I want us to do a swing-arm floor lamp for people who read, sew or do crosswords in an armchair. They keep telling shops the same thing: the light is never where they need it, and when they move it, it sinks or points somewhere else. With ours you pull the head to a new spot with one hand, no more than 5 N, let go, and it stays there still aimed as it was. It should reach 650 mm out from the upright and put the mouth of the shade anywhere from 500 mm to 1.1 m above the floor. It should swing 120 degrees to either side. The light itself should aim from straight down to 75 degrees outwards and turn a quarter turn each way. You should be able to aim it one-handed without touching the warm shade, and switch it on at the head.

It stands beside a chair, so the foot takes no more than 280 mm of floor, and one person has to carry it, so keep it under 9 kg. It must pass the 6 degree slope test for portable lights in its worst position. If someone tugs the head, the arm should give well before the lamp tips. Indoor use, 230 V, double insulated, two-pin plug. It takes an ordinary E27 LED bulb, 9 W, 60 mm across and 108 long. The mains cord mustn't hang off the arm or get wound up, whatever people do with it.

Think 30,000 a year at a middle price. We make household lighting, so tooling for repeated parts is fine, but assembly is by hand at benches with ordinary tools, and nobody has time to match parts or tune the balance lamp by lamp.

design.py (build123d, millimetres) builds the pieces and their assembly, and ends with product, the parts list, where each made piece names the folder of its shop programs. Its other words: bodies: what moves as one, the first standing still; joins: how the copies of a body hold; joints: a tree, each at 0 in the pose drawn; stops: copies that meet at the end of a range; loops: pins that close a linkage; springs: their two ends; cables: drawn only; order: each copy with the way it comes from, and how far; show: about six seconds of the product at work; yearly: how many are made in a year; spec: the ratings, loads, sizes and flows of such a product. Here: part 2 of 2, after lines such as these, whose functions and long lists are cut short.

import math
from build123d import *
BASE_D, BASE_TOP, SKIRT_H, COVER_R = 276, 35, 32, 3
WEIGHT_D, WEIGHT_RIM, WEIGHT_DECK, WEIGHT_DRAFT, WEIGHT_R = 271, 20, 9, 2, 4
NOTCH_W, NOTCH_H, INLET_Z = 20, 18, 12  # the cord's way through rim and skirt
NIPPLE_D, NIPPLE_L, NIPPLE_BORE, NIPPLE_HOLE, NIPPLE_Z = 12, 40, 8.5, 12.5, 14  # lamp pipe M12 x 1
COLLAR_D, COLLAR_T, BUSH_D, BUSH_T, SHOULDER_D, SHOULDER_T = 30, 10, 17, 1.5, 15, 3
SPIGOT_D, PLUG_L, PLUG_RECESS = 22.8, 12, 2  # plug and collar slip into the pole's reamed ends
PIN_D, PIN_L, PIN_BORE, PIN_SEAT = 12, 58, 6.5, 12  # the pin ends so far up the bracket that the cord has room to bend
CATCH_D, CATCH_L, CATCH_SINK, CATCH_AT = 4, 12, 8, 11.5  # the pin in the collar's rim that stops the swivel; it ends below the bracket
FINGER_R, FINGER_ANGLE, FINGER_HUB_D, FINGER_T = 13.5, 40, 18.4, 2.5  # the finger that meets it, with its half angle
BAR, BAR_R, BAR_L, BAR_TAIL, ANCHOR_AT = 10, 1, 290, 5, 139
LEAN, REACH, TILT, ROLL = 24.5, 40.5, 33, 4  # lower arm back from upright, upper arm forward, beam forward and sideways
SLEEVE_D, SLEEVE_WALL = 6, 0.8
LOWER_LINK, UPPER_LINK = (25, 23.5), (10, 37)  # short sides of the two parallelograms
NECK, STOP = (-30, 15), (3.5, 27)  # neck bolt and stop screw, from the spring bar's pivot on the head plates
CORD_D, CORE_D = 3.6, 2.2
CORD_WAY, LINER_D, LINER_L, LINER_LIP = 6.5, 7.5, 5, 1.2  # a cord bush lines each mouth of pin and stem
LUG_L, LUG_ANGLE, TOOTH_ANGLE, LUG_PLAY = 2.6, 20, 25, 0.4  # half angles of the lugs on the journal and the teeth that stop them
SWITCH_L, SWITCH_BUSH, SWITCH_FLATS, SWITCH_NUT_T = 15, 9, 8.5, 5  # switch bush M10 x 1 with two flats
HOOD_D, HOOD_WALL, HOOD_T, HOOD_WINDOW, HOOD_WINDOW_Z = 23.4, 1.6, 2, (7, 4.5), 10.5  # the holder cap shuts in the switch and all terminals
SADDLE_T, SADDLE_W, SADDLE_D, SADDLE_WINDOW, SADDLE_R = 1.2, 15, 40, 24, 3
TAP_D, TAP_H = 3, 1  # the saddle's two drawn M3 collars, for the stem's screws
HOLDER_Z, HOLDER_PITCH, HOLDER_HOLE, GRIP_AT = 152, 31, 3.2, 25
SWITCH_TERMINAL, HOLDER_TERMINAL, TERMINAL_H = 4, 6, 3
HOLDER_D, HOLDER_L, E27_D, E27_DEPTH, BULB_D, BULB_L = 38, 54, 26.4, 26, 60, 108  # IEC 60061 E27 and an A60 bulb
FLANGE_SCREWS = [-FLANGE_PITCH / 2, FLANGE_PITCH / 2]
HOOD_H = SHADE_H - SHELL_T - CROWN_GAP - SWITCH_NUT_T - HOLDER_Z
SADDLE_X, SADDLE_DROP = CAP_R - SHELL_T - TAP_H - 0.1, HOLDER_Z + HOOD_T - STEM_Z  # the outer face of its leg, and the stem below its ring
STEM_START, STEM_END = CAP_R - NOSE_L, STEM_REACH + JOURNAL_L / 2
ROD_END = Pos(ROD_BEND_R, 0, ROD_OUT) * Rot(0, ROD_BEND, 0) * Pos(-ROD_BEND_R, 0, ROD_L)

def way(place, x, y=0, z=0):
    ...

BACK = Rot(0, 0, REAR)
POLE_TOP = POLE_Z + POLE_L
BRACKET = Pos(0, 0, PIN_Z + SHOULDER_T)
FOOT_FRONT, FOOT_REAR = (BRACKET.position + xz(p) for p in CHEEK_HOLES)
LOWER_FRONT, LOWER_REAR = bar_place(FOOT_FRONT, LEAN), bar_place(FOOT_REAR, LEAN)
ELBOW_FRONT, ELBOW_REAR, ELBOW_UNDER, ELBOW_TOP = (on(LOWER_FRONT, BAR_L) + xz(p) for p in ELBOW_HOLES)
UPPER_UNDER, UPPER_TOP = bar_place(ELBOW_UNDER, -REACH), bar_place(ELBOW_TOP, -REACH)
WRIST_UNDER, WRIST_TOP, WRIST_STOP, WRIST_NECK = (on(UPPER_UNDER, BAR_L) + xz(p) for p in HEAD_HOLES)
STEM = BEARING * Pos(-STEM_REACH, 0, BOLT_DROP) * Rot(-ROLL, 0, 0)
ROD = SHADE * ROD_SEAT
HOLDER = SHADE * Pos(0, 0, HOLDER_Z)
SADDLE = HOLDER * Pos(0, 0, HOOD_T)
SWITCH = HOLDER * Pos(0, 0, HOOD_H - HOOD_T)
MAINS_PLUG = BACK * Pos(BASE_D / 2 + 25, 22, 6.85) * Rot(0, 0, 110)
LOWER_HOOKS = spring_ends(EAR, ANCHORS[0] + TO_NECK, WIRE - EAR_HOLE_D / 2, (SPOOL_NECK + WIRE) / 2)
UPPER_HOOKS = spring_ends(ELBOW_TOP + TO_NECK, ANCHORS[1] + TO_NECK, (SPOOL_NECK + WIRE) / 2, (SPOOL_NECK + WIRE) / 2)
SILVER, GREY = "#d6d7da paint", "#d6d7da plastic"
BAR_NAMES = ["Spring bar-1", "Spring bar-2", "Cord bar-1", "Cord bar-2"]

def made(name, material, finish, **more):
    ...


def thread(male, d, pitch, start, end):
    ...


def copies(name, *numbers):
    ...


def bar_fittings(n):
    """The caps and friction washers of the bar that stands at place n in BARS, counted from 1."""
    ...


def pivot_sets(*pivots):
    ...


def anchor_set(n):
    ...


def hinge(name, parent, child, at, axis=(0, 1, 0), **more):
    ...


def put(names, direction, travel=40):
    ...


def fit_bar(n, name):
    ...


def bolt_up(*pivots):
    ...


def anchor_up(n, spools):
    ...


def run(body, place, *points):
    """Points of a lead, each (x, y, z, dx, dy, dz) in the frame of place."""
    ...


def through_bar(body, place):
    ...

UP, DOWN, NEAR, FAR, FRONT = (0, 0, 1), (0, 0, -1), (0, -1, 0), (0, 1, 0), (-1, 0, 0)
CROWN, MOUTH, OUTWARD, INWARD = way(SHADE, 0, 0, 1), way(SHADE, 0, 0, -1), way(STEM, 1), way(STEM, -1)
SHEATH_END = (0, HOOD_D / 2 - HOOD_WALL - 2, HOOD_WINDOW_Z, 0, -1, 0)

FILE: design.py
CORD = [
    *run("stand", MAINS_PLUG, (0, 0, 0, -1, 0, 0)),
    *run("stand", BACK, (BASE_D / 2 + 3, 0, INLET_Z, -1, 0, 0), (BASE_D / 2 - WEIGHT_RIM - 6, 0, INLET_Z, -1, 0, 0), (10, 0, 3, -1, 0, 0), (0, 0, NIPPLE_Z - 1, 0, 0, 1), (0, 0, POLE_TOP - 2 * PIN_L, 0, 0, 1)),
    *run("turret", BRACKET, (0, 0, -PIN_L - SHOULDER_T, 0, 0, 1), (0, 0, PIN_SEAT, 0, 0, 1), (7, 0, 23, 1, 0, 1)),
    *through_bar("lower link", LOWER_REAR),
    *run("elbow", Pos(ELBOW_FRONT), (31, 0, 35, -0.6, 0, 1), (10, 0, 54, -1, 0, 0.7)),
    *through_bar("upper link", UPPER_TOP),
    *run("wrist", Pos(WRIST_UNDER), (8, 0, 48, -1, 0, 0), (-3, 0, 36, 0, 0, -1), (-2.5, 0, 24, 0, 0, -1)),
    *run("head", STEM, (STEM_END + LINER_LIP, 0, 0, -1, 0, 0), (STEM_START - LINER_LIP, 0, 0, -1, 0, 0), (21, 11, 0, -0.6, 1, 0), (8, 23, 6, -1, 0.4, 0.9)),
    *run("head", SADDLE, (0, GRIP_AT, -7, 0, 0, 1), (0, GRIP_AT, SADDLE_T + 2.5, 0, 0, 1), (0, 18, 10, 0, -1, 0)),
    *run("head", HOLDER, SHEATH_END),
]
TAG_Z = HOOD_H - HOOD_T - SWITCH_L - TERMINAL_H / 2
LIVE = run("head", HOLDER, SHEATH_END, (SWITCH_TERMINAL, 0, TAG_Z, 0, -1, 0))
SWITCHED = run("head", HOLDER, (-SWITCH_TERMINAL, 0, TAG_Z, 0, 0, -1), (-HOLDER_TERMINAL, 0, TERMINAL_H, 0, 0, -1))
NEUTRAL = run("head", HOLDER, SHEATH_END, (HOLDER_TERMINAL, 0, TERMINAL_H, 0, 0, -1))


def meeting(offset, distance):
    """The two angles from upright at which a bar passes a point, offset from its pivot, at this distance."""
    bearing, aside = math.degrees(math.atan2(*offset)), math.degrees(math.asin(distance / math.hypot(*offset)))
    return bearing + aside - 180, bearing - aside


LEAN_RANGE = [a - LEAN for a in meeting(LOWER_LINK, BAR)]
RAISE_RANGE = [meeting(UPPER_LINK, BAR)[0] + REACH, meeting((UPPER_LINK[0] - STOP[0], UPPER_LINK[1] - STOP[1]), (BAR + SLEEVE_D) / 2)[1] + REACH]
ROLL_LIMIT, SWIVEL_LIMIT, TILT_RANGE = 180 - LUG_ANGLE - TOOTH_ANGLE, 180 - FINGER_ANGLE - math.degrees(math.asin(CATCH_D / 2 / CATCH_AT)), [-36.6, 57]
ROLL_RANGE, SWIVEL_RANGE = [ROLL - ROLL_LIMIT, ROLL + ROLL_LIMIT], [-SWIVEL_LIMIT, SWIVEL_LIMIT]

product = {
    "name": "Spring-balanced floor lamp",
    "yearly": 30000,
    "pieces": {
        **made("Base cover", "steel DC01", SILVER),
        **made("Weight", "cast iron", "black paint"),
        **made("Floor pad", "felt", "black felt"),
        **made("Trim ring", "cold-heading steel C10C", "chrome"),
        **made("Pole", "mild steel S235", SILVER),
        **made("Foot plug", "cold-heading steel C10C", SILVER, threads=[thread(False, NIPPLE_D, 1, [0, 0, 0], [0, 0, PLUG_L])]),
        **made("Top collar", "free-cutting steel 11SMnPb30", "chrome"),
        **made("Swivel bush", "acetal (POM)", "black plastic"),
        **made("Pivot pin", "structural steel S355", SILVER),
        **made("Swivel bracket", "structural steel S355", SILVER),
        **made("Swivel finger", "structural steel S355", SILVER),
        **made("Spring bar", "structural steel S355", SILVER),
        **made("Cord bar", "structural steel S355", SILVER),
        **made("Bar cap", "PA6", GREY),
        **made("Friction washer", "PA6", GREY),
        **made("Elbow plate", "steel DC01", SILVER),
        **made("Head plate", "steel DC01", SILVER),
        **made("Stop plate", "steel DC01", SILVER),
        **made("Bar spool", "cold-heading steel C10C", "chrome"),
        **made("Elbow spool", "cold-heading steel C10C", "chrome"),
        **made("Lower spring", "spring steel", "zinc steel"),
        **made("Upper spring", "spring steel", "zinc steel"),
        **made("Stop sleeve", "mild steel S235", "zinc steel"),
        **made("Half bearing", "zinc", "zinc"),
        **made("Neck stem", "zinc", "chrome"),
        **made("Shade", "aluminium 3003-H14", SILVER),  # drawn from soft 3003-O, which the drawing hardens to about H14
        **made("Aiming rod", "bolt steel 23MnB4", "chrome"),
        **made("Rod tip", "cold-heading steel C10C", "chrome"),
        **made("Holder saddle", "galvanised steel DX51D", "zinc steel", threads=[thread(False, TAP_D, 0.5, [SADDLE_X - SADDLE_T, 0, z - SADDLE_DROP], [SADDLE_X + TAP_H, 0, z - SADDLE_DROP]) for z in FLANGE_SCREWS]),
        **made("Holder cap", "PBT-GF30 V0", "white plastic"),
        "Nipple": {"bought": "lamp pipe M12x1 x 40", "material": "steel", "finish": "zinc steel", "threads": [thread(True, NIPPLE_D, 1, [0, 0, 0], [0, 0, NIPPLE_L])]},
        "Nipple bush": {"bought": "ribbed push-in cord bush for M12 pipe", "material": "PA6", "finish": "black plastic"},
        "Load washer": {"bought": "ISO7089 M12"},
        "Base lock washer": {"bought": "DIN137 M12"},
        "Base nut": {"bought": "ISO4035 M12x1"},
        "Retaining screw": {"bought": "ISO7045 M5x6"},  # with a locking patch on its thread
        "Swivel stop": {"bought": "hardened parallel pin ISO 8734, 4 x 12", "material": "steel", "finish": "blackened steel"},
        "Swivel clip": {"bought": "DIN6799 10"},
        "Swivel shim": {"bought": "shim washer DIN 988, 12 x 18 x 0.5", "material": "steel", "finish": "blackened steel"},
        "Swivel wave washer": {"bought": "single-wave spring washer 12.5 x 18 x 0.9, free height 1.55, 200 N at 1.2", "material": "spring steel", "finish": "blackened steel"},
        "Cord bush": {"bought": "ribbed push-in cord bush for a 7.5 bore", "material": "PA6", "finish": "black plastic"},
        "Pivot screw": {"bought": "ISO7045 M4x25"},
        "Wave washer": {"bought": "single-wave spring washer 4.3 x 9 x 0.4, free height 1.0, 110 N at 0.7", "material": "spring steel", "finish": "blackened steel"},
        "Pivot nut": {"bought": "ISO10511 M4"},
        "Anchor screw": {"bought": "ISO7045 M4x45"},
        "Anchor washer": {"bought": "single-wave spring washer 4.3 x 8 x 0.5, free height 0.85, 110 N at 0.7", "material": "spring steel", "finish": "blackened steel"},
        "Anchor nut": {"bought": "ISO10511 M4"},
        "Tension screw": {"bought": "ISO7045 M4x25"},
        "Wing knob": {"bought": "wing knob M4 with brass insert, 28 x 22, on a tall boss", "material": "PA6", "finish": "black plastic", "threads": [thread(False, 4, 0.7, [0, 0, 0], [0, 0, 12.5])]},
        "Neck bolt": {"bought": "ISO7045 M5x25"},
        "Neck washer": {"bought": "NYLON M5"},
        "Disc spring": {"bought": "disc spring 12 x 5.2 x 0.5", "material": "spring steel", "finish": "blackened steel"},
        "Neck nut": {"bought": "ISO7040 M5"},
        "Flange screw": {"bought": "ISO7045 M3x6"},  # with a locking patch on its thread
        "Rod washer": {"bought": "large washer ISO 7093, 4.3 x 12 x 1", "material": "steel", "finish": "zinc steel"},
        "Rod nut": {"bought": "ISO4035 M4"},
        "Rod lock nut": {"bought": "ISO10511 M4"},
        "Switch nut": {"bought": "ISO4035 M10x1"},
        "Holder screw": {"bought": "TAPPING 2.9x13"},

        "Switch": {"bought": "rotary canopy switch 250 V 2 A", "material": "bakelite", "finish": "black plastic", "grams": 9, "threads": [thread(True, 10, 1, [0, 0, 0], [0, 0, SWITCH_BUSH])]},
        "Switch knob": {"bought": "rotary canopy switch 250 V 2 A", "material": "bakelite", "finish": "black plastic", "grams": 1},
        "Lampholder": {"bought": "lampholder E27 250 V 4 A, Class II", "material": "PBT-GF30 V0", "finish": "white plastic", "grams": 35, "threads": [thread(False, E27_D, 3.63, [0, 0, -HOLDER_L], [0, 0, E27_DEPTH - HOLDER_L])]},
        "Bulb": {"bought": "LED bulb A60 E27 230 V 9 W", "material": "PC", "finish": "white plastic", "grams": 35, "threads": [thread(True, E27_D, 3.63, [0, 0, -E27_DEPTH], [0, 0, -4])]},
        "Grommet": {"bought": "oval snap-in cord grommet for a 16 x 7.5 slot in 0.8 wall", "material": "PA6", "finish": "black plastic"},
        "Head cord grip": {"bought": "strain relief bushing, cord clamp for flat cord, hole 10 x 8.8 in 1.2 mm sheet", "material": "PA6", "finish": "black plastic"},
        "Base cord grip": {"bought": "strain relief bushing, cord clamp for flat cord, hole 10 x 8.8 in 0.6 mm sheet", "material": "PA6", "finish": "black plastic"},
        "Mains plug": {"bought": "mains plug EN 50075 250 V 2.5 A, Class II, crimped on flat cord H03VVH2-F 2 x 0.75", "material": "PVC", "finish": "black plastic", "grams": 20},
    },

    "bodies": {
        "stand": ["Weight-1", "Base cover-1", "Pole-1"],
        "turret": ["Pivot pin-1", "Swivel clip-1", *copies("Swivel shim", 1, 2), "Swivel wave washer-1", *copies("Cord bush", 1, 2), "Swivel bracket-1", "Swivel finger-1", *pivot_sets(1, 2), *copies("Lower spring", 1, 2)],
        "lower arm": ["Spring bar-1", *bar_fittings(1), *anchor_set(1), *copies("Bar spool", 1, 2)],
        "lower link": ["Cord bar-1", *bar_fittings(3), *copies("Grommet", 1, 2)],
        "elbow": [*copies("Elbow plate", 1, 2), *pivot_sets(3, 4, 5), *anchor_set(3), *copies("Elbow spool", 1, 2), *copies("Upper spring", 1, 2)],
        "upper arm": ["Spring bar-2", *bar_fittings(2), *anchor_set(2), *copies("Bar spool", 3, 4)],
        "upper link": ["Cord bar-2", *bar_fittings(4), *copies("Grommet", 3, 4)],
        "wrist": ["Head plate-1", "Stop plate-1", *pivot_sets(6, 7), "Stop sleeve-1", "Tension screw-1", "Wing knob-1", "Neck bolt-1", *copies("Disc spring", 1, 2), "Neck nut-1"],
        "neck": [*copies("Half bearing", 1, 2), *copies("Neck washer", 1, 2)],
        "head": ["Shade-1", "Neck stem-1", *copies("Cord bush", 3, 4), *copies("Flange screw", 1, 2), "Aiming rod-1", *copies("Rod washer", 1, 2), "Rod nut-1", "Rod lock nut-1",
                 "Rod tip-1", "Holder saddle-1", "Holder cap-1", "Switch-1", "Switch nut-1", "Lampholder-1", *copies("Holder screw", 1, 2), "Bulb-1", "Head cord grip-1"],
        "knob": ["Switch knob-1"],
    },
    "joins": [
        ["Foot plug-1", "Pole-1", "weld"],  # TIG, inside the foot
        ["Pivot pin-1", "Swivel bracket-1", "weld"],  # resistance welds where the round pin meets the cheeks
        ["Swivel finger-1", "Swivel bracket-1", "weld"],  # TIG, along the outside of web and cheeks
        ["Floor pad-1", "Weight-1", "glue"],
        ["Rod tip-1", "Aiming rod-1", "glue"],  # thread-locking compound
        ["Nipple bush-1", "Nipple-1", "press"],
        ["Swivel stop-1", "Top collar-1", "press"],
        *[[c, "Top collar-1", "press"] for c in copies("Swivel bush", 1, 2)],  # captive between the pin's shoulder and its clip
        *[[f"Cord bush-{n}", c, "press"] for n, c in enumerate(["Pivot pin-1"] * 2 + ["Neck stem-1"] * 2, 1)],
        *[[f"Friction washer-{n}", c, "press"] for n in range(1, 17) for c in (f"Bar cap-{(n + 1) // 2}", BAR_NAMES[(n - 1) // 4])],
        *[[f"Grommet-{n}", f"Cord bar-{(n + 1) // 2}", "snap"] for n in (1, 2, 3, 4)],
        ["Base cord grip-1", "Base cover-1", "snap"],
        ["Head cord grip-1", "Holder saddle-1", "snap"],
    ],
    "joints": [
        hinge("swivel", "stand", "turret", BRACKET.position, UP, range=SWIVEL_RANGE, holds_by=["Swivel shim-1", "Swivel bush-2"]),
        hinge("lean", "turret", "lower arm", FOOT_FRONT, range=LEAN_RANGE, holds_by=["Friction washer-1", "Swivel bracket-1"]),
        hinge("lower link", "turret", "lower link", FOOT_REAR),
        hinge("elbow", "lower arm", "elbow", ELBOW_FRONT),
        hinge("raise", "elbow", "upper arm", ELBOW_UNDER, range=RAISE_RANGE, holds_by=["Friction washer-5", "Elbow plate-1"]),
        hinge("upper link", "elbow", "upper link", ELBOW_TOP),
        hinge("wrist", "upper arm", "wrist", WRIST_UNDER),
        hinge("tilt", "wrist", "neck", WRIST_NECK, range=TILT_RANGE, holds_by=["Neck washer-2", "Stop plate-1"]),
        hinge("roll", "neck", "head", STEM.position, OUTWARD, range=ROLL_RANGE, holds_by=["Half bearing-1", "Neck stem-1"]),  # the neck bolt's disc springs press these together
        hinge("switch", "head", "knob", SWITCH.position, CROWN),
    ],
    "loops": [{"between": ["lower link", "elbow"], "at": ELBOW_REAR, "axis": FAR}, {"between": ["upper link", "wrist"], "at": WRIST_TOP, "axis": FAR}],
    "stops": [
        *[{"joint": "swivel", "at": a, "between": ["Swivel finger-1", "Swivel stop-1"]} for a in SWIVEL_RANGE],
        *[{"joint": "lean", "at": a, "between": ["Spring bar-1", "Cord bar-1"]} for a in LEAN_RANGE],
        {"joint": "raise", "at": RAISE_RANGE[0], "between": ["Spring bar-2", "Cord bar-2"]},
        {"joint": "raise", "at": RAISE_RANGE[1], "between": ["Cord bar-2", "Stop sleeve-1"]},
        *[{"joint": "tilt", "at": a, "between": ["Half bearing-2", "Stop plate-1"]} for a in TILT_RANGE],
        *[{"joint": "roll", "at": a, "between": ["Neck stem-1", c]} for a, c in zip(ROLL_RANGE, copies("Half bearing", 2, 1))],
    ],
    "springs": [
        *[{"copy": f"Lower spring-{n}", "from": ["turret", a], "to": ["lower arm", b]} for n, (a, b) in enumerate(LOWER_HOOKS, 1)],
        *[{"copy": f"Upper spring-{n}", "from": ["elbow", a], "to": ["upper arm", b]} for n, (a, b) in enumerate(UPPER_HOOKS, 1)],
    ],
    "cables": [  # Class II: the sheath ends inside the holder cap; no earth; the bulb has its own fuse
        {"d": CORD_D, "finish": "black rubber", "through": CORD},  # each loop at a joint is left 40 mm longer, and the free cord is 1.8 m long
        {"d": CORE_D, "finish": "brown plastic", "through": LIVE},
        {"d": CORE_D, "finish": "brown plastic", "through": SWITCHED},
        {"d": CORE_D, "finish": "blue plastic", "through": NEUTRAL},
    ],
    "order": [
        {"group": "pole", "steps": [{"put": ["Pole-1"]}, put("Foot plug-1", DOWN), put("Nipple-1", DOWN, 50)]},
        {"group": "bracket", "steps": [{"put": ["Swivel bracket-1"]}, put("Pivot pin-1", DOWN), put("Swivel finger-1", DOWN, 70), put("Cord bush-1", DOWN), put("Cord bush-2", UP)]},
        {"group": "swivel", "steps": [
            {"put": ["Top collar-1"]}, put("Swivel stop-1", UP), put("Swivel bush-1", UP), put("Swivel bush-2", DOWN), put("@bracket", UP, 70),
            put("Swivel shim-1", DOWN), put("Swivel wave washer-1", DOWN), put("Swivel shim-2", DOWN), put("Swivel clip-1", FRONT)]},
        *[fit_bar(n, name) for n, name in enumerate(BAR_NAMES, 1)],
        {"group": "stem", "steps": [{"put": ["Neck stem-1"]}, put("Cord bush-3", OUTWARD), put("Cord bush-4", INWARD)]},
        {"group": "holder", "steps": [  # wired on the bench; the cord's free end is led out through saddle, shade and stem
            {"put": ["Holder cap-1"]}, put(["Switch-1", "Switch knob-1"], MOUTH, 50), put("Switch nut-1", CROWN), put("Holder saddle-1", CROWN, 90),
            put("Lampholder-1", MOUTH, 60), put(copies("Holder screw", 1, 2), CROWN), put("Head cord grip-1", CROWN)]},
        {"group": "head", "steps": [
            {"put": ["Shade-1"]}, put("@holder", MOUTH, 220), put("@stem", OUTWARD), put(copies("Flange screw", 1, 2), OUTWARD, 50),
            {"group": "rod", "steps": [{"put": ["Aiming rod-1"]}, put("Rod nut-1", way(ROD, 0, 0, -1)), put("Rod washer-1", way(ROD, 0, 0, -1)), put("Rod tip-1", way(ROD * ROD_END, 0, 0, 1))]},
            put("@rod", way(ROD, 0, 0, 1)), put("Rod washer-2", way(ROD, 0, 0, -1), 12), put("Rod lock nut-1", way(ROD, 0, 0, -1), 12)]},
        {"group": "neck", "steps": [  # stacked on the neck bolt and nutted on the bench, so that the plates shut in washers and half bearings
            {"put": ["Head plate-1"]}, put(["Neck bolt-1", "Pivot screw-7"], NEAR),
            *[put(c, FAR) for c in ("Stop sleeve-1", "Neck washer-1", "Half bearing-1", "@head", "Half bearing-2", "Neck washer-2", "Stop plate-1")],
            *[put(c, FAR) for c in (*copies("Disc spring", 1, 2), "Neck nut-1", "Pivot nut-7")]]},
        {"put": ["Weight-1"]},
        put("Base cover-1", UP), put("Trim ring-1", UP), put("@pole", UP),
        put("Load washer-1", DOWN), put("Base lock washer-1", DOWN), put("Base nut-1", DOWN), put("Floor pad-1", DOWN),
        put("@swivel", UP, 70), put("Retaining screw-1", way(BACK, 1)),
        put("@bar 1", way(LOWER_FRONT, 1), 60), put("@bar 3", way(LOWER_REAR, 1), 60), *bolt_up(1, 2),
        put("Elbow plate-1", NEAR), put("Elbow plate-2", FAR), *bolt_up(3, 4),
        put("@bar 2", way(UPPER_UNDER, 1), 60), *bolt_up(5), put("@bar 4", way(UPPER_TOP, 0, 0, 1)), *anchor_up(3, copies("Elbow spool", 1, 2)),
        put("@neck", way(UPPER_UNDER, 1), 60), *bolt_up(6), put("Tension screw-1", NEAR), put("Wave washer-7", FAR), put("Wing knob-1", FAR),
        *anchor_up(1, copies("Bar spool", 1, 2)), *anchor_up(2, copies("Bar spool", 3, 4)),
        put(["Lower spring-1", "Upper spring-1"], NEAR), put(["Lower spring-2", "Upper spring-2"], FAR),
        # the cord is led down one passage at a time, each grommet is snapped in behind it, and the plug goes on last
        put(copies("Grommet", 3, 4), way(UPPER_TOP, 0, 0, 1)), put(copies("Grommet", 1, 2), way(LOWER_REAR, 0, 0, 1)),
        put("Nipple bush-1", DOWN), put("Base cord grip-1", way(BACK, 1), 12), put("Mains plug-1", UP), put("Bulb-1", MOUTH, 150),
    ],
    "show": [
        {"move": {"switch": 90}, "seconds": 0.5},
        {"light": True, "seconds": 0.5},
        {"move": {"lean": -75, "raise": -35, "tilt": -20}, "seconds": 2},
        {"move": {"swivel": 50, "roll": 35}, "seconds": 1.5},
        {"move": {"lean": 0, "raise": 0, "tilt": 0, "swivel": 0, "roll": 0}, "seconds": 2},
    ],
    "spec": {"volts": 230, "watts": 9, "ip": 20, "size": [None, None, 1375], "grams": 8190},
}
